We keep being asked for a proper secretary by people in smallish houses. They want one place to write, pay bills and keep their good books, and they like the rich mid-eighteenth-century English look. So: drawers below, a sloping lid that folds down to write on, and a bookcase with doors on top. I think we can sell 150 a year at about 4,500 euros, which means material and labour under 1,800. You know the shop: we're cabinetmakers with one CNC router, no press for bending wood, and all metalwork comes from outside.

It stands against a wall with a skirting up to 20 mm thick. Closed, keep it within 950 mm wide, 2.25 m high and 550 mm out from the wall. It has to go up ordinary stairs, so nothing we carry may be taller than 1.2 m, and the whole thing should stay under 80 kg. Rooms are dry in winter and damp in summer, and nothing may split or jam. It mustn't tip over if a child climbs on the open drawers.

Writing height is 720 to 780 mm, to suit ordinary chairs, with a flat area at least 500 wide and 450 deep free of fittings. The lid must come down and be held in one movement, with nothing to remember first. It should lie within 1 degree of level, even with 25 kg on its front edge, and lift with no more than 30 N there. Inside we need places for C6 envelopes on edge and for small things. The bookcase takes three rows of books up to 180 mm tall, 15 kg a row, with no more than 3 mm of sag, and you should see the spines with the doors shut. A drawer with 10 kg in it should open with under 40 N, even by one handle. One key for lid and bookcase.

The designer's answer:

The hard load is on the lid. 25 kg on its front edge is 250 N at the end of a long lever, on a board that also has to fold away. The other demands that shape the piece are the stairs, the damp summers and the climbing child.

**Two cases, one look**

A single case two metres high fails the 1.2 m carrying limit, so the bookcase is a separate box. It stands on the desk and is held by four 4 x 35 screws through its floor. The desk is 1,084 mm high and the bookcase with its pediment about 920.

The case is 780 wide and 400 deep. For the period look I choose a serpentine drawer front, ball-and-claw feet and a swan-neck pediment. The front swells 34 mm in two crowns, each with a flat 84 mm wide where a brass pull can sit.

Solid mahogany sides would be the traditional choice. At 400 mm deep they could move about 5 mm between seasons, against frames and mouldings glued across them, and they would split. They also cost more. I use veneered plywood for the wide panels, mostly 18 mm thick, with solid mahogany on the edges that show. Solid wood goes where it is shaped or narrow.

**A lid that props itself**

Folding stays are the cheap way to hold a lid. Fixed 165 mm from the hinge and pulling at 45 degrees, they would carry 250 × 326 / (165 × 0.707), about 700 N between them, on short screws pulling out of an 18 mm board. Bars under the lid, called lopers, push instead. Hand-pulled lopers are something to remember, so the lid has to drive them.

A steel lug near each end of the lid carries a rivet 165 mm from the hinge. From there a cranked link, 310 mm between centres, passes through a slot in the writing shelf to the loper's tail. Lowering the lid draws the loper out 198 mm. The loper is 390 long, so 192 mm stays guided.

With the load on the edge and the felt pads bearing at their middle, the lopers carry 250 × 326 / 165 = 494 N and the hinges are lifted with 244 N. If one loper takes it all, the 11 x 62.5 section at the end of its cut-down nose sees 494 × 158 / 7,160, about 11 MPa. That is modest for mahogany. Two flap hinges with four 4 x 15 screws in each leaf take the lift.

The lid is 325 mm along the slope and leans back 27 degrees when shut, so its weight keeps it closed. The sloping edges of the case fall away 0.3 degrees toward the hinges. The lid's lips therefore bear at the lock end, and a slightly low hinge doesn't prop it open.

**Drawers that swell**

Without a press I can't laminate curved fronts, so they are routed from blanks 56 mm thick to about 22 mm. That wastes wood but needs no forms, and one curve serves fronts, rails and base moulding. A 175 mm front may grow about 1.2 %, or 2.1 mm, in a damp summer, so each opening is 3 mm higher than its front. The slides hold the drawer 40 mm up, so most of the growth goes upward: 1 mm is left below and 2 above. Side play is 1 mm each side of the front. Two blocks behind the crowns stop it.

On waxed wood, with friction taken as 0.2, a loaded drawer of 14 kg would need about 28 N by both bails. One bail pulls 208 mm off centre and skews it, and I estimate that the pull would pass 40 N about 120 mm out. So each drawer runs on two ball-bearing slides, 350 long and 12.7 thick. The boxes are 25.4 mm narrower than their openings. Their sides are dovetailed behind lips at the ends of the fronts, which hide the slides.

**Books, letters and glass**

The shelves are 18 mm plywood over 724 mm. With 150 N spread along one and a modulus of 7,000 MPa, the sag is about 1.0 mm. At 15 mm thick it would be about 1.7, and creep under books left for years could double that to 3.4 and fail.

Separate small panes between glazing bars would look right but take many hours. One 3 mm pane a door, behind a laser-cut plywood fret with 8 mm bars, gives the pattern and suits the cost aim. Door frames are 18 mm mahogany with 6 mm tenons, a third of the thickness. The left door latches itself with a spring catch. The right one is held by magnets and locks behind it.

The pigeonhole unit is 180 deep, for a 162 mm envelope on edge, and includes two small drawers. It is thin mahogany, housed and glued, and slides in from behind as one piece.

**Making and putting together**

Panels are routed from sheet with housings 6 mm deep, and most inside corners suit a 9 mm cutter. Feet are carved on the router from several sides, out of 70 mm stock. Links, lugs and brass plates are laser-cut outside, the lugs then folded, the bails bent from wire and the posts turned. Hinges, locks, catch, drawer slides, glass, magnets, screws and wall brackets are bought.

The carcass is glued up between its sides; then come lippings, mouldings, loper guides and feet. Most fittings go on after the glued assemblies are varnished. Next the lid is hung, the lopers go in from the front and the links are fixed. The bookcase goes on top, the pigeonholes slide in from behind, the drawer slides and the drawers follow, and the desk back is screwed on. The doors are hung last.

**What the brief gets**

- Size: met. 820 wide over the waist moulding, about 2,005 high, and 468 from the wall to the pulls with a 20 mm skirting.
- Carrying height: met, 1,084 at most. Mass: estimated at 72 kg, to be weighed.
- Writing height: met, 756. Flat area: met, 570 wide between the hinge knuckles, which stand 5.5 mm proud, and nearly 500 deep between pigeonholes and lock.
- One movement: met, once the key, which is also the lid's handle, has been turned. Level: 0.15 degrees below level unloaded. Under load the loper's 1 mm of headroom adds about 0.3. Bending of lopers and lid, crushing of the felt and winter shrinkage of the lopers add more, so the 1 degree is to be tested. If their sum passes the 0.55 left, the felts must be packed up.
- Lifting: the lid weighs about 3 kg, so 15 N at its edge plus friction. The 30 N limit is to be tested.
- Strength under 25 kg: loper stress is low; the hinge screws are to be tested.
- Envelopes, small things, visible spines and one key: met; the envelope bays are 162 mm high for a C6's 114. Books: met, with 207 mm clear in the lowest row. Sag: 1.0 mm by calculation when first loaded; creep under books left for years can double that, to 2 × 1.7 × (15/18)³ = 2.0 mm, with the creep still to be tested.
- Drawers: met by calculation. With its halves of the slides a loaded drawer is about 15 kg, and with friction taken as 0.03 it needs 15 × 9.81 × 0.03, about 4 N. Overhang and the skew of a pull by one bail can triple that to about 13 N. The pull by one bail is to be tested.
- Seasons: allowed for in plywood and headroom, to be tested over a year. The doors still need a wider gap between them: the 88 mm of stile inside each one's hinge screws can grow 1.2 %, so 2 × 88 × 0.012 = 2.1 mm against the 2 mm drawn.
- Tipping: to be tested, with the desk fixed to the wall. The pull on the brackets and on the screws between the cases has to be worked out first. Unfixed, I estimate it tips at about 400 N on the lid's edge, and a child on loaded open drawers could do it. Two slotted brackets on the bookcase top reach up to 25 mm behind the back, over the skirting. Owners may leave them off, so whoever carries the desk in for us screws them to the wall before leaving, which adds labour to each delivery. No desk is handed over unfixed.
- Cost: not costed. Materials, bought parts and hours must be totalled against the 1,800 euros, and router time against 150 a year, before release. Plywood panels, the one-pane doors and bought hardware serve it; the drawer slides add to it.

One weakness remains in the linkage. If a loper is blocked in mid-swing, I estimate that about 90 N on the lid's edge bends a link. The lopers have to be kept running freely, but a chair can block one too. This stays open: the link must be made strong enough for a hand's push, or given a joint that yields, before any desk is sold.

design.py (build123d, millimetres) builds the pieces and their assembly, and ends with product, the parts list, where each made piece names the folder of its shop programs. Its other words: bodies: what moves as one, the first standing still; joins: how the copies of a body hold; joints: a tree, each at 0 in the pose drawn; stops: copies that meet at the end of a range; loops: pins that close a linkage; order: each copy with the way it comes from, and how far; show: about six seconds of the product at work; carries: the load of its use; yearly: how many are made in a year; spec: the ratings, loads, sizes and flows of such a product. Part 1 of 3:

FILE: design.py
"""Slant-front secretary desk with a glazed bookcase. x to the right, y back from the desk's front, z up from the floor."""
from collections import namedtuple
from math import asin, atan, cos, degrees, radians, sin, sqrt, tan

from build123d import *


PANEL, THICK, BACK = 18, 22, 6
LIPPING = 6
HOUSING, FIT, CORNER_R, TONGUE_Y = 6, 0.2, 4.5, 11
BACK_REBATE, BACK_SCREW_X = 12, 250
PILOT_2, CLEAR_2, HEAD_2 = 1.4, 2.2, 4  # holes for wood screws, by their diameter
PILOT_3, CLEAR_3, HEAD_3 = 2.1, 3.2, 6
PILOT_4, CLEAR_4, HEAD_4 = 2.8, 4.5, 8

# Desk case
WIDTH, DEPTH = 780, 400
FOOT_H, WRITING_Z, WAIST_Z, WAIST_Y = 153, 756, 1084, 141
INNER = WIDTH / 2 - PANEL
SPAN, BOARD_Y = INNER + HOUSING, DEPTH - BACK
RAIL, RAIL_DEPTH, RAIL_NOSE, RUNNER = 15, 60, 5, 50
FLOORS, OPENINGS = (FOOT_H + THICK, 368, 549), (178, 166, 166)
SHELF_Z, TOP_Z = WRITING_Z - PANEL, WAIST_Z - THICK
TOP_RAIL, TOP_RAIL_DEPTH, TOP_RAIL_FALL, KICKER = SHELF_Z - FLOORS[2] - OPENINGS[2], 30, 10, 20
SWELL, CROWN_X, CROWN, WAVE_END = 34, 208, 42, 350  # the serpentine: height, place and half width of each crown, and its end
OGEE_R = 5
BASE_MOULD, WAIST_MOULD, CORNICE = (12, THICK), (20, THICK), (14, PANEL)  # projection, height
TOP_WINDOW, TOP_REBATE = ((-250, 250), (215, 355)), 14
SIDE_TOP = TOP_Z + TOP_REBATE
DESK_SCREW_Z = (FOOT_H + THICK / 2, FLOORS[1] - RAIL / 2, FLOORS[2] - RAIL / 2, SHELF_Z + PANEL / 2, TOP_Z + TOP_REBATE / 2)
SIDE_SCREW_Z = range(220, TOP_Z, 200)

# Feet: the leg's axis, and rows up the leg and up a toe
FOOT_X, FOOT_YS, KNEE_IN = 368, (22, 365), 25
KNEE = ((49, 20, 21, 21), (62, 20, 21, 21), (75, 20, 20, 20), (88, 23, 18, 14), (101, 29, 16, 7),
        (114, 33, 15, 4), (127, 34, 14, 3), (140, 34, 14, 3), (FOOT_H, 31, 14, 3))  # z, outer face, outer corner, other corners
TOE = (((0, 28, 8), (8, 31.5, 9), (16, 33, 9.5), (24, 32.5, 9)),
       ((24, 32.5, 9), (36, 32.5, 10.5), (48, 27.5, 9.5), (60, 18.5, 8.5), (72, 9, 7)))  # two joints: z, distance from the axis, radius
BALL = ((27.5, 0), (33, 17), (32, 30))
WEB = ((33.5, 34), (27, 52), (16, 64))
TENON_D, TENON_H, TENON_IN = 20, 20, 11
BRACKET_BACK = 6
BRACKET_EDGE = ((0, 96), (65, 116), (110, FOOT_H))

# Hinges and locks
Hinge = namedtuple("Hinge", "length width leaf knuckle pin screws pilot bore")  # knuckle: its radius; pilot: diameter, depth; bore: diameter, countersink
FLAP = Hinge(60, 40, 2.5, 4, 4, ((-21, 15), (21, 15), (-10, 32), (10, 32)), (PILOT_4, 15.5), (CLEAR_4, HEAD_4))
BUTT = Hinge(50, 19, 1.5, 2.5, 2.5, ((-16, 10.5), (16, 10.5)), (PILOT_3, 12.5), (CLEAR_3, HEAD_3))
FIXED_LEAF, MOVING_LEAF = ((-2, 0, 2), -0.01), ((-1, 1), 0.06)  # knuckles, and their fit on the pin
LOCK_CASE, LOCK_PLATE = (32, 12, 10), (62, 16, 1.5)  # length, reach behind the key, depth
LOCK_SCREWS = ((-25, 9), (25, 9))
BOLT_W, BOLT_Z, THROW = 16, (-5, -2), 7
STRIKE, STRIKE_SCREWS, BOLT_PLAY = (56, 20, 1.5), ((-20, 14), (20, 14)), 1  # the fall lock's strike

# Fall: its origin is the hinge axis, y runs up the slope and z into the desk
LEAN, FALL_L, FALL_GAP, FALL_LIP, LIP_W, FALL_EDGE_R = 27, 325, 1, 8, 5, 3
SIDE_LEAN = LEAN - 0.3  # the slopes fall away toward the hinges, so that the lips bear at the lock's end only
FALL_HALF, END_LIPPING, FALL_FACE = INNER + LIP_W, 10, FLAP.leaf - FLAP.knuckle
CORE_X, CORE_Y = FALL_HALF - END_LIPPING, (FALL_GAP + LIPPING, FALL_GAP + FALL_L - LIPPING)
FALL_TOP, SLOPE = FALL_GAP + FALL_L, FALL_FACE - PANEL + FALL_LIP
FALL_AXIS = Vector(0, -FALL_GAP, WRITING_Z - FALL_FACE)
FALL = Location(Plane(FALL_AXIS, x_dir=(-1, 0, 0), z_dir=(0, cos(radians(LEAN)), -sin(radians(LEAN)))))
FALL_HINGE_X, FALL_BACKSET = 315, 25
FALL_LEAVES = [Pos(x, 0, 0) for x in (-FALL_HINGE_X, FALL_HINGE_X)]
FALL_LOCK = Pos(0, FALL_TOP - FALL_BACKSET, FALL_FACE)
FALL_PLATE = FALL_LOCK * Pos(0, 0, -PANEL) * Rot(0, 180, 0)
LOCK_RAIL_GAP, LOCK_RAIL_W = 1.5, 26

# Lopers, and the links by which the fall draws them out
LOPER_T, LOPER_H, LOPER_L, LOPER_PLAY, HEADROOM = 11, 64, 390, 0.5, 1
LOPER_X, LOPER_Z = INNER - LOPER_PLAY - LOPER_T / 2, SHELF_Z - HEADROOM
FELT, FELT_L, FELT_SEAT, NOSE_L = 2, 60, 1.5, 190  # the nose is cut down, so that only the felt meets the fall
FALL_SWING = 90 + LEAN + 0.15  # it meets the felts just past level
STEEL, PIN_D, PIN_PLAY = 2, 4, 0.2
LINK_L, LINK_W, LINK_EYE, LINK_ELBOW = 310, 10, 6, (148, 21)
LUG_Y, LUG_L, LUG_W, LUG_H, LUG_PIN, LUG_GAP = 165, 32, 22, 19, 12, 0.5
LUG_SCREWS, LUG_CORNER = ((-9, 14.5), (9, 14.5)), 4
PIN_DROP, POCKET_D, POCKET_H, POCKET_RUN = 12, 4.5, 22, (-80, 14)
PIVOT_HEAD, SHOULDER, PIVOT_THREAD = (7, 1.8), 2.5, (3, 4.5)  # DIN 923 M3
NUT_D, NUT_L, NUT_FLANGE, DRIVER_HOLE = 5, 6, (13, 1), 9
POCKET_X = POCKET_D - LOPER_T / 2
LINK_X = LOPER_X + POCKET_X - SHOULDER / 2
SLOT_W, SLOT_Y, CHANNEL_W, CHANNEL_D = 4.5, (25, 366), 6, 6
RIVET_AT = (FALL * Pos(0, LUG_Y, FALL_FACE + LUG_PIN)).position
PIN_Z = LOPER_Z - PIN_DROP
PIN_Y = RIVET_AT.Y + sqrt(LINK_L**2 - (RIVET_AT.Z - PIN_Z) ** 2)

# Drawers
FRONT_T, INNER_END, DRAWER_T, DRAWER_PLAY, DRAWER_HEAD = 22, 325, 12, 1, 3
DRAWERS = [(half - DRAWER_PLAY, high - DRAWER_HEAD) for half, high in zip((INNER, INNER, INNER - PANEL), OPENINGS)]
SLIDE_T, SLIDE_H, SLIDE_L, SLIDE_WALL, SLIDE_PLAY = 12.7, 35, 350, 1.5, 0.2  # ball-bearing slides, beside the boxes
SLIDE_Y, SLIDE_Z, SLIDE_YS, DRAWER_LIFT = 200, 40, (-120, 120), 1  # their middle, their screws, and how far they hold a drawer off its rail
BOXES = [half + DRAWER_PLAY - SLIDE_T for half, _ in DRAWERS]  # half widths behind the fronts
GROOVE_Z, DRAWER_BACK_Y, DRAWER_BACK_T, DRAWER_END = 10, 370, 9, 390
STOP = (50, 40, 7)
TAILS, TAIL_W, TAIL_L, TAIL_ANGLE, RELIEF_R = 7, 12, 10, 8, 1.6
BRASS, POST_PITCH, POST_BALL, POST_SPIGOT, SPIGOT_D = 1.5, 64, 4.5, 10, 7
BAIL_D, BAIL_HOLE, BAIL_W, BAIL_DROP, BAIL_RADII = 4.5, (4.8, 6), 42, 24, (7, 10)
SPOT_FACE = (8.5, 1)  # under the posts' screws
KNOB_BALL, KNOB_SPIGOT, THREAD_D, THREAD_L = 6, 5, 4, 9
# Half outlines of the brasses, from the top: x, y, and the rise of the arc that leads there
BATWING = ((0, 25, 0), (5, 18, 1), (10, 11, 2), (22, 10, -3.5), (33, 17, -1), (36, 7, 1), (37, -6, 4), (18, -10, -1.5), (0, -15, 1.5))
SHIELD = ((0, 15, 0), (6, 8, 1.5), (18, 7, -2.5), (30, 9, 3), (31, -10, 4.5), (9, -21, -3), (0, -32, 2))
OVAL, OVAL_SCREWS, SHIELD_SCREWS = (10, 25), ((0, 19), (0, -19)), ((-27, -2), (27, -2))
KEY_D, KEY_BIT = 5, (3, 10)

# Pigeonholes, from their front edge and the writing surface
THIN, DADO, DIVIDER, SCALLOP, SCALLOP_LAND = 9, 3, 6, 22, 15
BAY, NEST_D, NEST_H, PARTITION_Z = 225, 180, TOP_Z - WRITING_Z - 0.5, 50
NEST_FLOORS, NEST_SHELVES = (60, 125), (145, 220)
BAY_X, DIVIDER_XS = BAY + THIN, (-BAY / 6, BAY / 6)
NEST_END, NEST_SCREW_Z = 12, (35, 255)
NEST_SCREW_X = 1.5 * BAY + THIN + NEST_END / 2
SMALL_W, SMALL_H, SMALL_SIDE, SMALL_BOTTOM, SMALL_GROOVE_Z = BAY - 2, 55, 6, 3, 5

# Bookcase and doors
CASE_W, CASE_H, SHELF_T, SHELVES = 760, 718, 18, (225, 463)
DOOR_Y, DOOR_GAP, DOOR_END_GAP = 144, 1, 1.5
CASE_Y = DOOR_Y + PANEL + DOOR_GAP
CASE_INNER, CASE_D = CASE_W / 2 - PANEL, BOARD_Y - CASE_Y
CASE_SCREW_Z = (PANEL / 2, *[z + SHELF_T / 2 for z in SHELVES], CASE_H - PANEL / 2)
CASE_SIDE_SCREW_Z = range(70, CASE_H, 190)
FIXINGS = [(x, y) for x in (-300, 300) for y in (50, 180)]  # bookcase to desk
ANGLE_X, ANGLE_L, ANGLE_H, ANGLE_W, WALL_HOLES = 300, 90, 50, 20, (20, 40)  # wall brackets
ANGLE_HOLES, REACH, SKIRTING = (25, 50), 25, 20  # they slide out behind the back by up to REACH, and are set for this skirting
DOOR_H = CASE_H - PANEL - 2 * DOOR_END_GAP
DOOR_Z = WAIST_Z + DOOR_END_GAP + DOOR_H / 2
HINGE_STILE, MEETING_STILE, DOOR_RAIL = 47, 50, 42.5
SIGHT_W, SIGHT_H = CASE_W / 2 - DOOR_GAP - HINGE_STILE - MEETING_STILE, DOOR_H - 2 * DOOR_RAIL
SIGHT_X = DOOR_GAP + MEETING_STILE + SIGHT_W / 2
REBATE, DOOR_LIP, DOOR_TENON, GLASS = 8, 6, 20, 3
PANE = (SIGHT_W + 2 * REBATE - 2, SIGHT_H + 2 * REBATE - 2)
FRET, FRET_BAR, FRET_RIM, FRET_X, FRET_ZS = 3, 8, 3, 84, (52, 250)
BEAD, ASTRAGAL_R = PANEL - DOOR_LIP - FRET - GLASS, 5
DOOR_HINGE_Z, HINGE_OUT, DOOR_BACKSET = 250, 1.5, 20
DOOR_AXIS = (CASE_W / 2 + HINGE_OUT, CASE_Y - BUTT.knuckle)
DOOR_SWING = 180 + 2 * degrees(atan(HINGE_OUT / (DOOR_AXIS[1] - DOOR_Y)))
MAGNET_D, MAGNET_T, MAGNET_SEAT, CATCH_X, BUMPER_D, BUMPER_X = 8, 3, 3.2, 20, 8, 35
CATCH_L, CATCH_PLATE, CATCH_SCREWS = 60, (30, 1.5), ((-10, 46), (10, 46))  # spring catch of the left door
LATCH_W, LATCH_Z, LATCH_BEVEL, LATCH_OUT = 8, (8.5, 14.5), (5, 3.5), 5  # its bolt: width, faces from the door, bevel, projection
RAMP, RAMP_PLATE, RAMP_SCREWS = (12, 7, 4), (34, 22, 1.5), ((-11, 15), (11, 15))  # its strike

# Pediment, from the underside of the cornice. The swan neck runs inward: (length) or (radius, turn).
NECK_START, NECK = (395, 73), (40, (165, -50), 62, (115, 50), (95, 48))
EYE_AT, EYE_R, EYE_LIP = (93, 108), 64, ((85, 171), (54, 187))
SCROLL_W, SCROLL_T, SCROLL_BAND, COVE_R, SCROLL_END, SCROLL_TIP = 28, 14, 11, 10, 392, 36
OVER_TOP = 300  # clear of the crest
PLINTH_W, PLINTH_T, PLINTH_TOP, FLUTE_PITCH, FLUTE_R, FLUTE_D = 50, 6, 86, 13, 4, 2.5
CAP, CAP_COVE = (78, 36, 15), 7

CUT, SIDES, TURN, FLIP = Mode.SUBTRACT, (-1, 1), Rot(0, 0, 180), Rot(0, 180, 0)
LOW, HIGH = (Align.CENTER, Align.CENTER, Align.MIN), (Align.CENTER, Align.CENTER, Align.MAX)


# ---- Features that several pieces share

def block(xs, ys, zs, mode=Mode.ADD):
    """A box between two values on each axis."""
    with Locations(Vector(sum(xs), sum(ys), sum(zs)) / 2):
        Box(*[abs(b - a) for a, b in (xs, ys, zs)], mode=mode)


def recess(plane, xs, ys, depth, radius):
    """A routed recess with round corners, sunk below a plane."""
    with BuildSketch(plane, mode=Mode.PRIVATE) as plan:
        with Locations((sum(xs) / 2, sum(ys) / 2)):
            RectangleRounded(abs(xs[1] - xs[0]), abs(ys[1] - ys[0]), radius)
    extrude(plan.sketch, -depth, mode=CUT)


def facing(point, way):
    return Location(Plane(point, z_dir=way))


def holes(places, d, depth, sink=0):
    """Drilled holes down the z of each place, countersunk to a diameter."""
    with Locations(*places):
        Cylinder(d / 2, depth, align=HIGH, mode=CUT)
        if sink:
            Cone(d / 2, sink / 2, (sink - d) / 2, align=HIGH, mode=CUT)


def back_pilots(y, *zs, xs=(-BACK_SCREW_X, BACK_SCREW_X)):
    holes([facing((x, y, z), (0, 1, 0)) for x in xs for z in zs], PILOT_3, 16)


def slide_pilots(x, z, way, depth):
    holes([facing((x, SLIDE_Y + y, z), (way, 0, 0)) for y in SLIDE_YS], PILOT_3, depth)


def handed(part, hand):
    return part if hand > 0 else part.mirror(Plane.YZ)


def serpentine(half, y=0, end=WAVE_END):
    """The line of the drawer fronts in plan: two crowns, joined by tangent arcs."""
    with BuildLine(mode=Mode.PRIVATE) as line:
        for a, b in (((0, y), (CROWN_X - CROWN, y - SWELL)), ((CROWN_X + CROWN, y - SWELL), (end, y))):
            middle = (Vector(a) + Vector(b)) / 2
            TangentArc(a, middle, tangent=(1, 0))
            TangentArc(b, middle, tangent=(-1, 0))
        Line((CROWN_X - CROWN, y - SWELL), (CROWN_X + CROWN, y - SWELL))
        Line((end, y), (half, y))
        mirror(about=Plane.YZ)
    return Wire(line.edges())


def swelled(half, back, y=0, end=WAVE_END):
    """A plan with a serpentine front and a straight back."""
    with BuildSketch(mode=Mode.PRIVATE) as plan:
        with BuildLine():
            add(serpentine(half, y, end))
            Polyline((half, y), (half, back), (-half, back), (-half, y))
        make_face()
    return plan.sketch


def tongued(half, back, front=None):
    """A plan between two sides, with a tongue at each end that clears their lippings."""
    with BuildSketch(mode=Mode.PRIVATE) as plan:
        add(front or Pos(0, back / 2) * Face.make_rect(2 * half, back))
        with Locations((0, (TONGUE_Y + back) / 2)):
            Rectangle(2 * (half + HOUSING), back - TONGUE_Y)
        fillet([v for v in plan.vertices() if abs(abs(v.X) - half) + abs(v.Y - TONGUE_Y) < 0.01], CORNER_R)
    return plan.sketch


def ogee(out, high, behind=0):
    """The mouldings' section, seen along x: it stands out toward -y, a round over a hollow."""
    with BuildSketch(Plane.YZ, mode=Mode.PRIVATE) as section:
        with BuildLine():
            top, turn, toe = (2 * OGEE_R - out, high), (OGEE_R - out, high - OGEE_R), (-out, high - 2 * OGEE_R)
            Polyline(toe, (-out, 0), (behind, 0), (behind, high), top)
            RadiusArc(top, turn, -OGEE_R)
            RadiusArc(turn, toe, OGEE_R)
        make_face()
    return section.sketch


def make_moulding(section, length, mitres=SIDES):
    """A straight length along x, mitred at the ends named."""
    with BuildPart() as p:
        extrude(ogee(*section), length / 2 + section[0], both=True)
        for end in SIDES:
            split(bisect_by=Plane((end * length / 2, 0, 0), z_dir=(-end, -(end in mitres), 0)))
    return p.part


def scalloped(rows):
    with BuildSketch(mode=Mode.PRIVATE) as plate:
        with BuildLine():
            for a, b in zip(rows, rows[1:]):
                SagittaArc(a[:2], b[:2], b[2])
            mirror(about=Plane.YZ)
        make_face()
    return plate.sketch


def keyhole():
    Circle(KEY_D / 2, mode=CUT)
    Rectangle(*KEY_BIT, align=(Align.CENTER, Align.MAX), mode=CUT)


def leaf_screws(hinge):
    return [Pos(x, y, hinge.leaf - hinge.knuckle) for x, y in hinge.screws]


def leaf_seat(place, hinge, depth):
    """The recess for a hinge leaf, and its pilot holes."""
    half = hinge.length / 2 + FIT
    recess(Plane(place * Pos(0, 0, depth - hinge.knuckle)), (-half, half), (-10, hinge.width + FIT), depth, CORNER_R)
    holes([place * screw for screw in leaf_screws(hinge)], *hinge.pilot)


def lock_seat(place, key_place):
    """The two steps of a half-mortise lock, its pilot holes, and the way for the key."""
    for length, behind, depth in (LOCK_CASE, LOCK_PLATE):
        recess(Plane(place), (-length / 2 - FIT, length / 2 + FIT), (-behind - FIT, 40), depth, CORNER_R)
    holes([place * Pos(*at) for at in LOCK_SCREWS], PILOT_3, 13)
    recess(Plane(key_place), (-3.2, 3.2), (-KEY_BIT[1] - 1, 3.2), PANEL - LOCK_CASE[2], 3.1)


# ---- Desk case

def side_edge(inset):
    """The line of a desk side's front, so far under its surface: foot, corner and top."""
    rest, slant = (FALL * Pos(0, FALL_TOP, SLOPE)).position, tan(radians(SIDE_LEAN))
    y = rest.Y + inset / cos(radians(SIDE_LEAN))
    return Vector(0, inset, FOOT_H), Vector(0, inset, rest.Z - (y - inset) / slant), Vector(0, y + (SIDE_TOP - rest.Z) * slant, SIDE_TOP)


def make_desk_side(hand):
    """x = 0 is the inner face."""
    with BuildPart() as p:
        with BuildSketch(Plane.YZ):
            Polygon((DEPTH, FOOT_H), (DEPTH, SIDE_TOP), *[(v.Y, v.Z) for v in side_edge(LIPPING)[::-1]], align=None)
        extrude(amount=PANEL)
        for z, high in ((FOOT_H, THICK), *[(z - RAIL, RAIL + FIT) for z in FLOORS[1:]], (SHELF_Z, PANEL + FIT)):
            block((0, HOUSING), (0, DEPTH), (z, z + high), CUT)
        block((0, BACK_REBATE), (BOARD_Y, DEPTH), (FOOT_H, SIDE_TOP), CUT)
        back_pilots(BOARD_Y, *SIDE_SCREW_Z, xs=[BACK_REBATE / 2])
        for z in FLOORS[:2]:
            slide_pilots(0, z + DRAWER_LIFT + SLIDE_Z, -1, 12)
    return handed(p.part, hand)


# The sides' lippings, upright and sloping: the ends of each one's centre line, and its mitres
SIDE_RUNS = (side_edge(LIPPING / 2)[:2], side_edge(LIPPING / 2)[1:])
SIDE_CUTS = [((b - a).length, mitres) for (a, b), mitres in zip(SIDE_RUNS, ((0, -SIDE_LEAN / 2), (SIDE_LEAN / 2, SIDE_LEAN)))]


def make_side_lipping(length, mitres):
    with BuildPart() as p:
        Box(length + 2 * LIPPING, LIPPING, PANEL)
        for end, mitre in zip(SIDES, mitres):
            split(bisect_by=Plane((end * length / 2, 0, 0), z_dir=(-end, end * tan(radians(mitre)), 0)))
    return p.part


FEET = [Pos(s * FOOT_X, y, 0) * Rot(0, 0, 90 * k) for k, (s, y) in enumerate(zip((-1, 1, 1, -1), sorted(2 * FOOT_YS)))]


def make_base_board():
    with BuildPart() as p:
        extrude(tongued(INNER, BOARD_Y), THICK, dir=(0, 0, 1))
        holes([foot * Pos(TENON_IN, TENON_IN, THICK) for foot in FEET], TENON_D, THICK)
        back_pilots(BOARD_Y, THICK / 2)
    return p.part


def make_base_front():
    """The base moulding follows the drawers."""
    half = WIDTH / 2 + BASE_MOULD[0]
    with BuildPart() as p:
        sweep(Pos(-half, 0, 0) * ogee(*BASE_MOULD, behind=SWELL + 10), serpentine(half))
        split(bisect_by=Plane.XZ)
        for end in SIDES:
            split(bisect_by=Plane((end * WIDTH / 2, 0, 0), z_dir=(-end, -1, 0)))
    return p.part


def make_drawer_rail():
    with BuildPart() as p:
        extrude(tongued(INNER, RAIL_DEPTH, swelled(INNER, RAIL_DEPTH)), RAIL, dir=(0, 0, 1))
        fillet([e for e in p.edges() if e.center().Y < 0.01 and e.bounding_box().size.Z < 0.01], RAIL_NOSE)
    return p.part


def make_drawer_frame():  # two side pieces and a back rail in one
    with BuildPart() as p:
        block((-SPAN, SPAN), (RAIL_DEPTH, BOARD_Y), (0, RAIL))
        recess(Plane.XY.offset(RAIL), (RUNNER - SPAN, SPAN - RUNNER), (0, BOARD_Y - RUNNER), RAIL, 20)
        back_pilots(BOARD_Y, RAIL / 2)
    return p.part


def make_drawer_stop():  # the drawer's bottom passes over it, and the back of its front meets it
    with BuildPart() as p:
        Box(*STOP, align=(Align.CENTER, Align.MIN, Align.MIN))
    return p.part


def make_top_rail():
    """Its crowns slope away under the fall."""
    with BuildPart() as p:
        extrude(swelled(INNER - PANEL, TOP_RAIL_DEPTH), TOP_RAIL, dir=(0, 0, 1))
        split(bisect_by=Plane((0, 0, TOP_RAIL), z_dir=(0, TOP_RAIL_FALL, -SWELL)))
    return p.part


def make_kicker():  # beside the loper guide, under the writing shelf
    with BuildPart() as p:
        block((-KICKER / 2, KICKER / 2), (TOP_RAIL_DEPTH, BOARD_Y), (0, TOP_RAIL))
        holes([facing((KICKER / 2, PIN_Y, PIN_Z - SHELF_Z + TOP_RAIL), (1, 0, 0))], DRIVER_HOLE, KICKER)
    return p.part


def loper_way(ys):
    """The loper runs in its rebate, the top drawer along its back."""
    high = SHELF_Z - FLOORS[2]
    with BuildPart(mode=Mode.PRIVATE) as p:
        block((-PANEL, 0), ys, (0, high))
        block((-LOPER_T - 2 * LOPER_PLAY, 0), ys, (high - LOPER_H - HEADROOM, high), CUT)
    return p.part


def make_loper_upright():
    return loper_way((-TOP_RAIL_DEPTH / 2, TOP_RAIL_DEPTH / 2))

def make_loper_guide(hand):  # with the top drawer out, the link's pivot screw is reached through its hole and the kicker's
    with BuildPart() as p:
        add(loper_way((TOP_RAIL_DEPTH, BOARD_Y)))
        holes([facing((0, PIN_Y, PIN_Z - FLOORS[2]), (1, 0, 0))], DRIVER_HOLE, PANEL)
        slide_pilots(-PANEL, DRAWER_LIFT + SLIDE_Z, -1, 12)
    return handed(p.part, hand)


def writing_board(half, ys):
    """z = 0 is the writing surface."""
    with BuildPart() as p:
        block((-half, half), ys, (-PANEL, 0))
        for x in (-LINK_X, LINK_X):
            recess(Plane.XY, (x - SLOT_W / 2, x + SLOT_W / 2), SLOT_Y, PANEL, 2.1)
            recess(Plane.XY, (x - CHANNEL_W / 2, x + CHANNEL_W / 2), (-10, SLOT_Y[0] + 10), CHANNEL_D, 2.1)
        for leaf in FALL_LEAVES:
            leaf_seat(Pos(0, -FALL_GAP, -FALL_FACE) * leaf, FLAP, FLAP.leaf)
        back_pilots(BOARD_Y, -PANEL / 2)
    return p.part


def make_writing_shelf():
    return writing_board(SPAN, (LIPPING, BOARD_Y))


def make_writing_shelf_lipping():
    return writing_board(INNER, (0, LIPPING))

def make_desk_top():
    """It covers the top edges of the sides and the back, and the waist moulding covers its own."""
    with BuildPart() as p:
        block((-INNER, INNER), (WAIST_Y, BOARD_Y), (0, TOP_REBATE))
        block((-WIDTH / 2, WIDTH / 2), (WAIST_Y, DEPTH), (TOP_REBATE, THICK))
        recess(Plane.XY.offset(THICK), *TOP_WINDOW, THICK, 20)
        holes([Pos(x, CASE_Y + y, THICK) for x, y in FIXINGS], PILOT_4, 18)
        back_pilots(BOARD_Y, TOP_REBATE / 2)
    return p.part


def lock_rail_section():
    """In the fall's axes, from the face that the bolt enters."""
    front = (TOP_Z - (FALL * Pos(0, FALL_TOP + LOCK_RAIL_GAP, SLOPE)).position.Z) / cos(radians(LEAN))
    back = front + LOCK_RAIL_W * tan(radians(LEAN))
    return (0, SLOPE), (front, SLOPE), (back, SLOPE + LOCK_RAIL_W), (0, SLOPE + LOCK_RAIL_W)


STRIKE_AT = Location(Plane.XZ.shift_origin((0, 0, SLOPE)))


def bolt_mortise(plane):
    recess(plane, (-BOLT_W / 2 - 4, BOLT_W / 2 + 4), [FALL_FACE - SLOPE + z + s * BOLT_PLAY for s, z in zip(SIDES, BOLT_Z)], THROW - 0.5, 2.1)


def make_lock_rail():
    with BuildPart() as p:
        with BuildSketch(Plane.YZ):
            Polygon(*lock_rail_section(), align=None)
        extrude(amount=INNER, both=True)
        recess(Plane(STRIKE_AT), (-STRIKE[0] / 2 - FIT, STRIKE[0] / 2 + FIT), (-10, STRIKE[1] + FIT), STRIKE[2], CORNER_R)
        bolt_mortise(Plane(STRIKE_AT))
        holes([STRIKE_AT * Pos(*at) for at in STRIKE_SCREWS], PILOT_3, 12.5)
    return p.part


def back_screws(*columns):
    """Places down a back, from pairs of x and heights."""
    return [facing((s * x, BACK, z), (0, 1, 0)) for x, zs in columns for z in zs for s in SIDES]


DESK_BACK_SCREWS = back_screws((BACK_SCREW_X, DESK_SCREW_Z), (INNER + BACK_REBATE / 2, SIDE_SCREW_Z), (NEST_SCREW_X, [WRITING_Z + z for z in NEST_SCREW_Z]))
CASE_BACK_SCREWS = back_screws((BACK_SCREW_X, CASE_SCREW_Z), (CASE_INNER + BACK_REBATE / 2, CASE_SIDE_SCREW_Z))


def make_back(inner, zs, screws):
    with BuildPart() as p:
        block((FIT - inner - BACK_REBATE, inner + BACK_REBATE - FIT), (0, BACK), zs)
        holes(screws, CLEAR_3, BACK, sink=HEAD_3)
    return p.part


def make_desk_back():
    return make_back(INNER, (FOOT_H, SIDE_TOP - FIT), DESK_BACK_SCREWS)


def make_foot():
    """Four talons grip a ball. The knee stands out toward -x and -y."""
    with BuildPart() as toe:
        for joint in TOE:
            for z, out, radius in joint:
                with BuildSketch(Plane((out, 0, z), x_dir=(-1, 0, 0), z_dir=(0, 0, 1))):
                    Circle(radius)
            loft()
    with BuildPart() as p:
        for z, out, outer_r, other_r in KNEE:
            with BuildSketch(Plane.XY.offset(z)) as row:
                Polygon((-out, -out), (KNEE_IN, -out), (KNEE_IN, KNEE_IN), (-out, KNEE_IN), align=None)
                corners = row.vertices().sort_by(lambda v: v.X + v.Y)
                fillet(corners[1:], other_r)
                fillet(row.vertices().sort_by(lambda v: v.X + v.Y)[0], outer_r)
        loft()
        with BuildSketch(Plane.XZ):
            with BuildLine():
                ThreePointArc(*BALL)
                Line(BALL[-1], WEB[0])
                ThreePointArc(*WEB)
                Polyline(WEB[-1], (0, WEB[-1][1]), (0, 0), BALL[0])
            make_face()
        revolve()
        with PolarLocations(0, 4, start_angle=45):
            add(toe.part)
        with Locations((TENON_IN, TENON_IN, FOOT_H)):
            Cylinder((TENON_D - FIT / 2) / 2, TENON_H, align=LOW)
    return p.part


def make_knee_bracket(hand):
    """It carries the knee's section on along the base. x = 0 is glued to the foot."""
    curve = [(-out, z) for z, out, *_ in KNEE[3:]]
    with BuildPart() as p:
        with BuildSketch(Plane.YZ):
            with BuildLine():
                Spline(*curve)
                Polyline(curve[-1], (BRACKET_BACK, FOOT_H), (BRACKET_BACK, curve[0][1]), curve[0])
            make_face()
        extrude(amount=BRACKET_EDGE[-1][0], dir=(1, 0, 0))
        with BuildSketch(Plane.XZ):
            with BuildLine():
                ThreePointArc(*BRACKET_EDGE)
                Polyline(BRACKET_EDGE[-1], (0, FOOT_H), BRACKET_EDGE[0])
            make_face()
        extrude(amount=50, both=True, mode=Mode.INTERSECT)
    return handed(p.part, hand)


# ---- Fall and lopers

LUGS = [Pos(s * (LINK_X - STEEL / 2 - LUG_GAP), LUG_Y, FALL_FACE) * Rot(0, 0, s * 90) for s in (1, -1)]


def fall_board(xs, ys):
    """What lies between these values of the fall: its plywood core, or a lipping."""
    with BuildPart() as p:
        block((-FALL_HALF, FALL_HALF), (FALL_GAP, FALL_TOP), (FALL_FACE - PANEL, FALL_FACE))
        fillet(p.edges().group_by(Axis.Z)[0], FALL_EDGE_R)
        for s in SIDES:
            block((s * (INNER - FALL_GAP), s * WIDTH), (0, FALL_TOP), (SLOPE, FALL_FACE), CUT)
        for leaf in FALL_LEAVES:
            leaf_seat(leaf, FLAP, FLAP.leaf)
        lock_seat(FALL_LOCK, FALL_PLATE)
        holes([lug * Pos(*at) for lug in LUGS for at in LUG_SCREWS], PILOT_3, 12)
        holes([FALL_PLATE * Pos(*at) for at in SHIELD_SCREWS], PILOT_2, 10)
        block(xs, ys, (-2 * PANEL, 0), Mode.INTERSECT)
    return p.part


def make_fall():
    return fall_board((-CORE_X, CORE_X), CORE_Y)


def make_fall_bottom_lipping():
    return fall_board((-CORE_X, CORE_X), (0, CORE_Y[0]))


def make_fall_top_lipping():
    return fall_board((-CORE_X, CORE_X), (CORE_Y[1], FALL_TOP + 1))


def make_fall_end_lipping():
    return fall_board((CORE_X, WIDTH), (0, FALL_TOP + 1))


def make_loper(hand):
    """z = 0 is its top. The link's eye lies in a pocket in its inner face, on a screw in a T-nut."""
    with BuildPart() as p:
        block((-LOPER_T / 2, LOPER_T / 2), (0, LOPER_L), (-LOPER_H, 0))
        recess(Plane.YZ.offset(LOPER_T / 2), (-10, NOSE_L), (-FELT_SEAT, 10), LOPER_T, CORNER_R)
        recess(Plane.YZ.offset(POCKET_X), [PIN_Y + y for y in POCKET_RUN], (-POCKET_H, 10), POCKET_D, CORNER_R)
        outer = [facing((LOPER_T / 2, PIN_Y, -PIN_DROP), (1, 0, 0))]
        holes(outer, NUT_D, LOPER_T)
        holes(outer, NUT_FLANGE[0] + 0.5, LOPER_T - POCKET_D - NUT_L + NUT_FLANGE[1])
    return handed(p.part, hand)


def make_felt():
    with BuildPart() as p:
        block((1 - LOPER_T / 2, LOPER_T / 2 - 1), (4, FELT_L), (0, FELT))
    return p.part


def make_link():  # cranked to clear the open fall
    with BuildPart() as p:
        with BuildSketch():
            with BuildLine():
                FilletPolyline((0, 0), LINK_ELBOW, (LINK_L, 0), radius=100)
                offset(amount=LINK_W / 2)
            make_face()
            with Locations((0, 0), (LINK_L, 0)):
                Circle(LINK_EYE)
                Circle((PIN_D + PIN_PLAY) / 2, mode=CUT)
        extrude(amount=STEEL / 2, both=True)
    return p.part


def make_fall_lug():
    with BuildPart() as p:
        block((-LUG_L / 2, LUG_L / 2), (0, LUG_W), (0, LUG_H))
        block((-LUG_L, LUG_L), (STEEL, LUG_W), (STEEL, LUG_H), CUT)
        for at, radius in ((0, 2 * STEEL), (STEEL, STEEL)):
            fillet(p.edges().filter_by(Axis.X).sort_by_distance((0, at, at))[0], radius)
        fillet(p.edges().filter_by(Axis.Y).group_by(Axis.Z)[-1] + p.edges().filter_by(Axis.Z).group_by(Axis.Y)[-1], LUG_CORNER)
        holes([facing((0, STEEL, LUG_PIN), (0, 1, 0))], PIN_D + PIN_PLAY / 2, STEEL)
        holes([Pos(*at, STEEL) for at in LUG_SCREWS], CLEAR_3 + FIT, STEEL, sink=HEAD_3)
    return p.part


def make_escutcheon(outline, screws):
    with BuildPart() as p:
        with BuildSketch():
            add(outline)
            keyhole()
        extrude(amount=BRASS, dir=(0, 0, 1))
        holes([Pos(*at, BRASS) for at in screws], CLEAR_2, BRASS, sink=HEAD_2)
    return p.part


def make_fall_escutcheon():
    return make_escutcheon(scalloped(SHIELD), SHIELD_SCREWS)


def make_door_escutcheon():
    return make_escutcheon(Ellipse(*OVAL), OVAL_SCREWS)


# ---- Drawers, numbered from the bottom. Their origin lies just above the rail, in the plane of the case front.

def tail_heights(high):
    first = GROOVE_Z + BACK / 2
    return [first + k * (high - 2 * first) / (TAILS - 1) for k in range(TAILS)]


def pull_places(n):
    return [Location(Plane.XZ.shift_origin((x, 0, DRAWERS[n][1] / 2)).offset(SWELL)) for x in (-CROWN_X, CROWN_X)]


POSTS = [Rot(0, 0, turn) * Pos(POST_PITCH / 2, 0, 0) for turn in (180, 0)]
TAIL_SLOPE = TAIL_L * tan(radians(TAIL_ANGLE))


def make_drawer_front(n):
    """Lips at its ends hide the slides."""
    (half, high), box = DRAWERS[n], BOXES[n]
    with BuildPart() as socket:
        with BuildSketch(Plane.YZ):
            Polygon((0, 0), (TAIL_W / 2 - TAIL_SLOPE, 0), (TAIL_W / 2, -TAIL_L), (0, -TAIL_L), align=None)
            mirror(about=Plane.YZ)
        extrude(amount=DRAWER_T, dir=(1, 0, 0))
        Cone(TAIL_W / 2, TAIL_W / 2 - TAIL_SLOPE, TAIL_L, align=HIGH)
    with BuildPart() as p:
        extrude(swelled(half, FRONT_T), high, dir=(0, 0, 1))
        extrude(swelled(half, 2 * FRONT_T, FRONT_T, INNER_END), high, dir=(0, 0, 1), mode=CUT)
        extrude(Pos(0, 0, GROOVE_Z) * swelled(half, 2 * FRONT_T, FRONT_T - HOUSING, INNER_END), BACK + FIT, dir=(0, 0, 1), mode=CUT)
        with Locations(*[Plane((s * (box - HOUSING), FRONT_T, z), x_dir=(s, 0, 0), z_dir=(0, 1, 0)) for z in tail_heights(high) for s in SIDES]):
            add(socket.part, mode=CUT)
        for s in SIDES:
            block((s * box, s * WIDTH), (FRONT_T - TAIL_L, 2 * FRONT_T), (0, high), CUT)
        posts = [pull * post for pull in pull_places(n) for post in POSTS]
        holes(posts, SPIGOT_D + FIT, POST_SPIGOT)
        holes(posts, CLEAR_4, FRONT_T)
        holes([post * Pos(0, 0, -FRONT_T) * FLIP for post in posts], *SPOT_FACE)
    return p.part


def make_drawer_side(n, hand):  # x = 0 is the outer face
    high, tip, root = DRAWERS[n][1], (TAIL_W - FIT) / 2, (TAIL_W - FIT) / 2 - TAIL_SLOPE
    with BuildPart() as p:
        with BuildSketch(Plane.YZ):
            with Locations((FRONT_T, 0)):
                Rectangle(DRAWER_END - FRONT_T, high, align=Align.MIN)
            with Locations(*[(FRONT_T, z) for z in tail_heights(high)]):
                Polygon((0, root), (FIT - TAIL_L, tip), (FIT - TAIL_L, -tip), (0, -root), align=None)
                with GridLocations(0, 2 * (root + RELIEF_R - 0.1), 1, 2):
                    Circle(RELIEF_R, mode=CUT)
        extrude(amount=DRAWER_T, dir=(-1, 0, 0))
        inner = (-DRAWER_T, HOUSING - DRAWER_T)
        block(inner, (0, FRONT_T), (0, high), CUT)
        slide_pilots(0, SLIDE_Z, 1, 11)
        block(inner, (0, BOARD_Y), (GROOVE_Z, GROOVE_Z + BACK + FIT), CUT)
        block(inner, (DRAWER_BACK_Y, DRAWER_BACK_Y + DRAWER_BACK_T + FIT), (0, high), CUT)
    return handed(p.part, hand)


def make_drawer_back(n):
    half, high = BOXES[n], DRAWERS[n][1]
    with BuildPart() as p:
        block((DRAWER_T - HOUSING - half, half + HOUSING - DRAWER_T), (0, DRAWER_BACK_T), (GROOVE_Z + BACK, high))
    return p.part


def make_drawer_bottom(n):
    with BuildPart() as p:
        extrude(swelled(BOXES[n] + HOUSING - DRAWER_T - FIT, DRAWER_BACK_Y + DRAWER_BACK_T, FRONT_T - HOUSING + 0.5, INNER_END), BACK, dir=(0, 0, 1))
    return p.part


def make_pull_plate():
    with BuildPart() as p:
        with BuildSketch():
            add(scalloped(BATWING))
            with Locations(*POSTS):
                Circle((SPIGOT_D + FIT) / 2, mode=CUT)
        extrude(amount=BRASS, dir=(0, 0, 1))
    return p.part


def stud_profile(ball):
    """Collar, neck, equator and crown of a ball-headed stud, as radius and height."""
    centre, neck = ball + 3, 0.8 * ball
    return (ball, 0), (ball, 1), (neck, centre - 0.6 * ball), (ball, centre), (0, centre + ball)


def ball_stud(ball, spigot):
    """Its spigot is tapped M4 for a screw from inside the drawer."""
    seat, collar, neck, equator, crown = stud_profile(ball)
    with BuildPart() as p:
        with BuildSketch(Plane.XZ):
            with BuildLine():
                Polyline(crown, (0, -spigot), (SPIGOT_D / 2, -spigot), (SPIGOT_D / 2, 0), seat, collar, neck)
                ThreePointArc(neck, equator, crown)
            make_face()
        revolve()
        holes([facing((0, 0, -spigot), (0, 0, -1))], THREAD_D, THREAD_L)
        holes([facing((0, 0, -spigot), (0, 0, -1))], 3.3, THREAD_L + 1.5)
    return p.part


BAIL_Z = stud_profile(POST_BALL)[3][1]
BAIL_DOWN, BAIL_UP = [degrees(asin((z - BAIL_D / 2) / BAIL_DROP)) for z in (BRASS + BAIL_Z, BAIL_Z)]  # until it meets the wood, and the plate


def make_post():
    with BuildPart() as p:
        add(ball_stud(POST_BALL, POST_SPIGOT))
        holes([facing((-POST_BALL, 0, BAIL_Z), (-1, 0, 0))], *BAIL_HOLE)
    return p.part


def bail_path():
    end, side = POST_PITCH / 2 - POST_BALL + BAIL_HOLE[1] - 0.3, BAIL_W / 2
    with BuildLine(mode=Mode.PRIVATE) as path:
        FilletPolyline((-end, 0), (-side, 0), (-side, -BAIL_DROP), (side, -BAIL_DROP), (side, 0), (end, 0), radius=BAIL_RADII + BAIL_RADII[::-1])
    return path.wire()


def make_bail():
    path = bail_path()
    with BuildPart() as p:
        with BuildSketch(Plane(path @ 0, z_dir=path % 0)):
            Circle(BAIL_D / 2)
        sweep(path=path)
    return p.part


# ---- Pigeonholes and small drawers

def dadoes(x, zs):
    for z in zs:
        block((x, x - DADO * (1 if x > 0 else -1)), (-NEST_D, NEST_D), (z, z + THIN + FIT), CUT)


def make_pigeonhole_end(hand):
    """x = 0 is the middle of its thickness. Two screws through the back hold it, so that the wood can move and the nest comes out."""
    with BuildPart() as p:
        Box(NEST_END, NEST_D, NEST_H, align=LOW)
        dadoes(-NEST_END / 2, (*NEST_FLOORS, NEST_H - THIN))
        back_pilots(NEST_D / 2, *NEST_SCREW_Z, xs=[0])
    return handed(p.part, hand)


def make_partition():
    with BuildPart() as p:
        block((-THIN / 2, THIN / 2), (-NEST_D / 2, NEST_D / 2), (PARTITION_Z, NEST_H - THIN + DADO))
        dadoes(THIN / 2, NEST_FLOORS)
        dadoes(-THIN / 2, NEST_SHELVES)
    return p.part


def make_pigeonhole_shelf(length=BAY, grooves=()):
    """Grooves across its top are given as place and width."""
    with BuildPart() as p:
        Box(length + 2 * DADO, NEST_D, THIN, align=LOW)
        for x, wide in grooves:
            with Locations((x, 0, THIN)):
                Box(wide + FIT, NEST_D, DADO, align=HIGH, mode=CUT)
    return p.part


def make_divider_floor():
    return make_pigeonhole_shelf(BAY, [(x, DIVIDER) for x in DIVIDER_XS])


def make_pigeonhole_top():
    return make_pigeonhole_shelf(BAY + 2 * BAY_X, [(s * BAY_X + x, DIVIDER) for s in SIDES for x in DIVIDER_XS] + [(s * BAY_X / 2, THIN) for s in SIDES])


def make_divider():
    high = NEST_H - NEST_FLOORS[1] - 2 * (THIN - DADO) - FIT
    with BuildPart() as p:
        with BuildSketch(Plane.YZ):
            with BuildLine():
                scallop = Spline((0, SCALLOP_LAND), (SCALLOP, high / 2), (0, high - SCALLOP_LAND), tangents=((0, 1), (0, 1)))
                Polyline(scallop @ 1, (0, high), (NEST_D, high), (NEST_D, 0), (0, 0), scallop @ 0)
            make_face()
        extrude(amount=DIVIDER / 2, both=True)
    return p.part


def make_small_drawer_end(knob=False):
    with BuildPart() as p:
        block((-SMALL_W / 2, SMALL_W / 2), (0, THIN), (0, SMALL_H))
        for s in SIDES:
            block((s * (SMALL_W / 2 - SMALL_SIDE), s * SMALL_W), (THIN / 2, THIN), (0, SMALL_H), CUT)
        block((-SMALL_W, SMALL_W), (THIN - DADO, THIN), (SMALL_GROOVE_Z, SMALL_GROOVE_Z + SMALL_BOTTOM + FIT), CUT)
        if knob:
            holes([facing((0, 0, SMALL_H / 2), (0, -1, 0))], SPIGOT_D + FIT, KNOB_SPIGOT + 0.5)
            holes([facing((0, 0, SMALL_H / 2), (0, -1, 0))], CLEAR_4, THIN)
    return p.part

def make_small_drawer_side():
    with BuildPart() as p:
        block((-SMALL_SIDE, 0), (THIN / 2 - NEST_D / 2, NEST_D / 2 - THIN / 2), (0, SMALL_H))
        block((-SMALL_SIDE, DADO - SMALL_SIDE), (-NEST_D, NEST_D), (SMALL_GROOVE_Z, SMALL_GROOVE_Z + SMALL_BOTTOM + FIT), CUT)
    return p.part


def make_small_drawer_bottom():
    with BuildPart() as p:
        Box(SMALL_W - 2 * (SMALL_SIDE - DADO + FIT), NEST_D - 2 * (THIN - DADO + FIT), SMALL_BOTTOM, align=LOW)
    return p.part


def make_knob():
    return ball_stud(KNOB_BALL, KNOB_SPIGOT)


# ---- Bookcase, from the front edge of its sides and the desk top

CASE = Pos(0, CASE_Y, WAIST_Z)
CASE_LEAVES = [Location(Plane((*DOOR_AXIS, DOOR_Z + s * DOOR_HINGE_Z), x_dir=(0, 0, 1), z_dir=(0, -1, 0))) for s in SIDES]
MAGNET_AT = facing((CATCH_X, 0, SHELF_T / 2), (0, -1, 0))
CASE_MAGNETS = [Pos(0, 0, z) * MAGNET_AT for z in SHELVES]
DOOR_MAGNETS = [place * Pos(0, 0, DOOR_GAP) * FLIP for place in CASE_MAGNETS]
BUMPERS = [facing((s * BUMPER_X, 0, z), (0, 1, 0)) for z in (PANEL / 2, SHELVES[1] + SHELF_T / 2) for s in SIDES]

ANGLES = [Pos(s * ANGLE_X, CASE_D + BACK + SKIRTING, CASE_H) for s in SIDES]
ANGLE_SCREWS = [Pos(0, -SKIRTING - y, STEEL) for y in ANGLE_HOLES]
CATCH = Location(Plane((-CATCH_X, -DOOR_GAP, PANEL + RAMP_PLATE[2] + 0.5 + LATCH_OUT), x_dir=(-1, 0, 0), z_dir=(0, 1, 0)))
RAMP_AT = Pos(-CATCH_X, 0, PANEL)


def leaf_pilots():
    holes([(CASE * Pos(CASE_INNER, 0, 0)).inverse() * leaf * screw for leaf in CASE_LEAVES for screw in leaf_screws(BUTT)], PILOT_3, 21)


def make_bookcase_side(hand):
    """x = 0 is the inner face."""
    with BuildPart() as p:
        block((0, PANEL), (LIPPING, CASE_D + BACK), (0, CASE_H))
        for zs in ((0, PANEL), *[(z, z + SHELF_T + FIT) for z in SHELVES], (CASE_H - PANEL, CASE_H)):
            block((0, HOUSING), (0, CASE_D), zs, CUT)
        block((0, BACK_REBATE), (CASE_D, DEPTH), (0, CASE_H), CUT)
        back_pilots(CASE_D, *CASE_SIDE_SCREW_Z, xs=[BACK_REBATE / 2])
        leaf_pilots()
    return handed(p.part, hand)


def make_bookcase_side_lipping():
    with BuildPart() as p:
        block((0, PANEL), (0, LIPPING), (0, CASE_H))
        leaf_pilots()
    return p.part


def make_shelf(thick=SHELF_T):
    with BuildPart() as p:
        block((-CASE_INNER - HOUSING, CASE_INNER + HOUSING), (LIPPING, CASE_D), (0, thick))
        back_pilots(CASE_D, thick / 2)
    return p.part


def make_shelf_lipping():
    with BuildPart() as p:
        block((-CASE_INNER, CASE_INNER), (0, LIPPING), (0, SHELF_T))
        holes([MAGNET_AT], MAGNET_D + 0.1, MAGNET_SEAT)
    return p.part


def make_bookcase_bottom():
    with BuildPart() as p:
        add(make_shelf(PANEL))
        holes([Pos(*at, PANEL) for at in FIXINGS], CLEAR_4, PANEL, sink=HEAD_4)
        holes([RAMP_AT * Pos(*at) for at in RAMP_SCREWS], PILOT_3, 12)
    return p.part


def make_bookcase_bottom_lipping():
    with BuildPart() as p:
        block((-CASE_INNER, CASE_INNER), (0, LIPPING), (0, PANEL))
    return p.part


def make_bookcase_top():
    with BuildPart() as p:
        extrude(tongued(CASE_INNER, CASE_D), PANEL, dir=(0, 0, 1))
        back_pilots(CASE_D, PANEL / 2)
        holes([facing((s * BACK_SCREW_X, 0, PANEL / 2), (0, -1, 0)) for s in SIDES], PILOT_4, 24)
        holes([Pos(0, 0, PANEL - CASE_H - STEEL) * angle * at for angle in ANGLES for at in ANGLE_SCREWS], PILOT_4, 14.5)
    return p.part


def make_bookcase_back():
    return make_back(CASE_INNER, (0, CASE_H), CASE_BACK_SCREWS)


# ---- Pediment: drawn flat, its face toward +z

def swan_neck():
    at, way = Vector(NECK_START), Vector(-1, 0)
    with BuildLine(mode=Mode.PRIVATE) as line:
        for step in NECK:
            run = JernArc(at, way, *step) if isinstance(step, tuple) else Line(at, at + way * step)
            at, way = run @ 1, run % 1
    return line.wire()


def make_pediment():
    neck = swan_neck()
    with BuildPart() as p:
        with BuildSketch():
            with BuildLine():
                add(neck)
                Polyline(neck @ 1, (0, PLINTH_TOP), (0, 0), (NECK_START[0], 0), NECK_START)
            make_face()
            Rectangle(CASE_W, 2 * OVER_TOP, mode=Mode.INTERSECT)
            with Locations(EYE_AT):
                Circle(EYE_R, mode=CUT)
            Polygon((0, PLINTH_TOP), (EYE_AT[0], PLINTH_TOP), *EYE_LIP, (EYE_LIP[1][0], OVER_TOP), (0, OVER_TOP), align=None, mode=CUT)
            mirror(about=Plane.YZ)
        extrude(amount=PANEL, dir=(0, 0, -1))
        holes([Pos(s * BACK_SCREW_X, PANEL / 2) for s in SIDES], CLEAR_4, PANEL, sink=HEAD_4)
    return p.part


def make_scroll(hand):
    top = NECK_START[1]
    with BuildPart() as p:
        with BuildSketch(Plane.YZ.offset(NECK_START[0])):
            with Locations((top - SCROLL_W, 0)):
                Rectangle(SCROLL_W, SCROLL_T, align=Align.MIN)
            with Locations((top - SCROLL_BAND - COVE_R, SCROLL_T)):
                Circle(COVE_R, mode=CUT)
        sweep(path=swan_neck())
        with BuildSketch():
            with BuildLine():
                band, foot, tip = (SCROLL_END, top - SCROLL_BAND), (CASE_W / 2, top - SCROLL_W - 1), EYE_LIP[1][1]
                SagittaArc(band, foot, -2)
                Polyline(foot, (EYE_AT[0], foot[1]), (EYE_AT[0], tip), (SCROLL_TIP, tip), (SCROLL_TIP, OVER_TOP), (SCROLL_END, OVER_TOP), band)
            make_face()
        extrude(amount=SCROLL_T, dir=(0, 0, 1), mode=Mode.INTERSECT)
    return handed(p.part, hand)


def make_plinth():
    with BuildPart() as p:
        Box(PLINTH_W, PLINTH_TOP - PANEL, PLINTH_T, align=LOW)
        with Locations(*[(k * FLUTE_PITCH, 0, PLINTH_T - FLUTE_D + FLUTE_R) for k in (-1, 0, 1)]):
            Cylinder(FLUTE_R, PLINTH_TOP, rotation=(90, 0, 0), mode=CUT)
    return p.part


def make_plinth_cap():
    with BuildPart() as p:
        Box(*CAP, align=LOW)
        for plane, across in ((Plane.XZ, CAP[0]), (Plane.YZ, CAP[1])):
            with BuildSketch(plane):
                with GridLocations(across, 0, 2, 1):
                    SlotOverall(2 * CAP_COVE, 2 * OGEE_R, rotation=90)
            extrude(amount=CAP[0], both=True, mode=CUT)
    return p.part


# ---- Doors. Each member's origin lies on its sight edge, in the door's face.

RIGHT_DOOR = Pos(SIGHT_X, DOOR_Y, DOOR_Z)
LEFT_DOOR = Pos(-SIGHT_X, DOOR_Y, DOOR_Z) * Rot(0, 180, 0)
HINGE_AT, LOCK_AT, MEETING_AT = Pos(SIGHT_W / 2, 0, 0), RIGHT_DOOR * Pos(-SIGHT_W / 2, 0, 0), Pos(SIGHT_W / 2 - SIGHT_X, DOOR_Y, DOOR_Z)
DOOR_LEAVES = [Location(Plane((HINGE_STILE + HINGE_OUT, DOOR_AXIS[1] - DOOR_Y, s * DOOR_HINGE_Z), x_dir=(0, 0, -1), z_dir=(0, 1, 0))) for s in SIDES]
DOOR_LOCK = Location(Plane((DOOR_BACKSET - MEETING_STILE, PANEL, 0), x_dir=(0, 0, -1), z_dir=(0, 1, 0)))
DOOR_PLATE = Location(Plane.XZ.shift_origin((DOOR_BACKSET - MEETING_STILE, 0, 0)))


def stile(wide):
    """Rebated for the glass, with a slot mortise at each end."""
    with BuildPart(mode=Mode.PRIVATE) as p:
        block((0, wide), (0, PANEL), (-DOOR_H / 2, DOOR_H / 2))
        block((0, REBATE), (DOOR_LIP, PANEL), (-DOOR_H, DOOR_H), CUT)
        for s in SIDES:
            deep = REBATE + DOOR_TENON + 0.5
            recess(Plane.YZ.offset(deep), (DOOR_LIP, 2 * DOOR_LIP + FIT), (s * (SIGHT_H / 2 + REBATE - 3.2), s * DOOR_H), deep, 3.05)
    return p.part


def make_hinge_stile():
    with BuildPart() as p:
        add(stile(HINGE_STILE))
        for leaf in DOOR_LEAVES:
            leaf_seat(leaf, BUTT, 2 * BUTT.knuckle - DOOR_GAP)
    return p.part


def make_meeting_stile():
    """The left door's: the lock's bolt shoots behind it."""
    with BuildPart() as p:
        add(stile(MEETING_STILE))
        recess(Plane.ZX.offset(PANEL), (-BOLT_W, BOLT_W), (MEETING_STILE - THROW, MEETING_STILE + 10), 0.8 - BOLT_Z[0], CORNER_R)
        holes([MEETING_AT.inverse() * CASE * CATCH * Pos(*at) for at in CATCH_SCREWS], PILOT_3, 12)
    return p.part


def make_lock_stile():
    with BuildPart() as p:
        add(handed(stile(MEETING_STILE), -1))
        lock_seat(DOOR_LOCK, DOOR_PLATE)
        holes([LOCK_AT.inverse() * CASE * place for place in DOOR_MAGNETS], MAGNET_D + 0.1, MAGNET_SEAT)
        holes([DOOR_PLATE * Pos(*at) for at in OVAL_SCREWS], PILOT_2, 10)
    return p.part


def make_door_rail():
    """Its back shoulders are the longer, to fill the stiles' rebates."""
    with BuildPart() as p:
        for half, ys, z in ((0, (0, DOOR_LIP), 0), (REBATE + DOOR_TENON, (DOOR_LIP, 2 * DOOR_LIP), REBATE), (REBATE, (2 * DOOR_LIP, PANEL), REBATE)):
            block((-SIGHT_W / 2 - half, SIGHT_W / 2 + half), ys, (z, DOOR_RAIL))
    return p.part


def make_fret():
    low, high = FRET_ZS
    bars = (((FRET_X, high), (FRET_X, PANE[1] / 2)), ((FRET_X, high), (PANE[0] / 2, high)), ((FRET_X, high), (-FRET_X, low)),
            ((FRET_X, low), (PANE[0] / 2, low)), ((FRET_X, low), (FRET_X, 0)))
    with BuildPart() as p:
        with BuildSketch():
            for a, b in bars:
                run = Vector(b) - Vector(a)
                with Locations(Vector(a) + run / 2):
                    Rectangle(run.length, FRET_BAR, rotation=Vector(1, 0).get_signed_angle(run, Vector(0, 0, 1)))
            mirror(about=Plane.YZ)
            mirror(about=Plane.XZ)
            add(Face.make_rect(*PANE) - Face.make_rect(SIGHT_W - 2 * FRET_RIM, SIGHT_H - 2 * FRET_RIM))
        extrude(amount=FRET, dir=(0, 0, 1))
    return p.part


def make_bead(length):  # set in hide glue, so that it lifts for reglazing
    with BuildPart() as p:
        Box(length - FIT, BEAD, REBATE, align=(Align.CENTER, Align.MAX, Align.MIN))
    return p.part


def make_astragal():
    with BuildPart() as p:
        Cylinder(ASTRAGAL_R, DOOR_H, rotation=(0, 90, 0))
        split(bisect_by=Plane.XZ)
    return p.part


# ---- Bought parts

def rod(*rows):
    """A round part from rows of diameter and height."""
    with BuildPart() as p:
        with BuildSketch(Plane.XZ):
            Polygon((0, rows[0][1]), *[(d / 2, z) for d, z in rows], (0, rows[-1][1]), align=None)
        revolve()
    return p.part


def make_wood_screw(d, length):
    return rod((2 * d, 0), (d, -d / 2), (d, 1.2 * d - length), (0.2, -length))
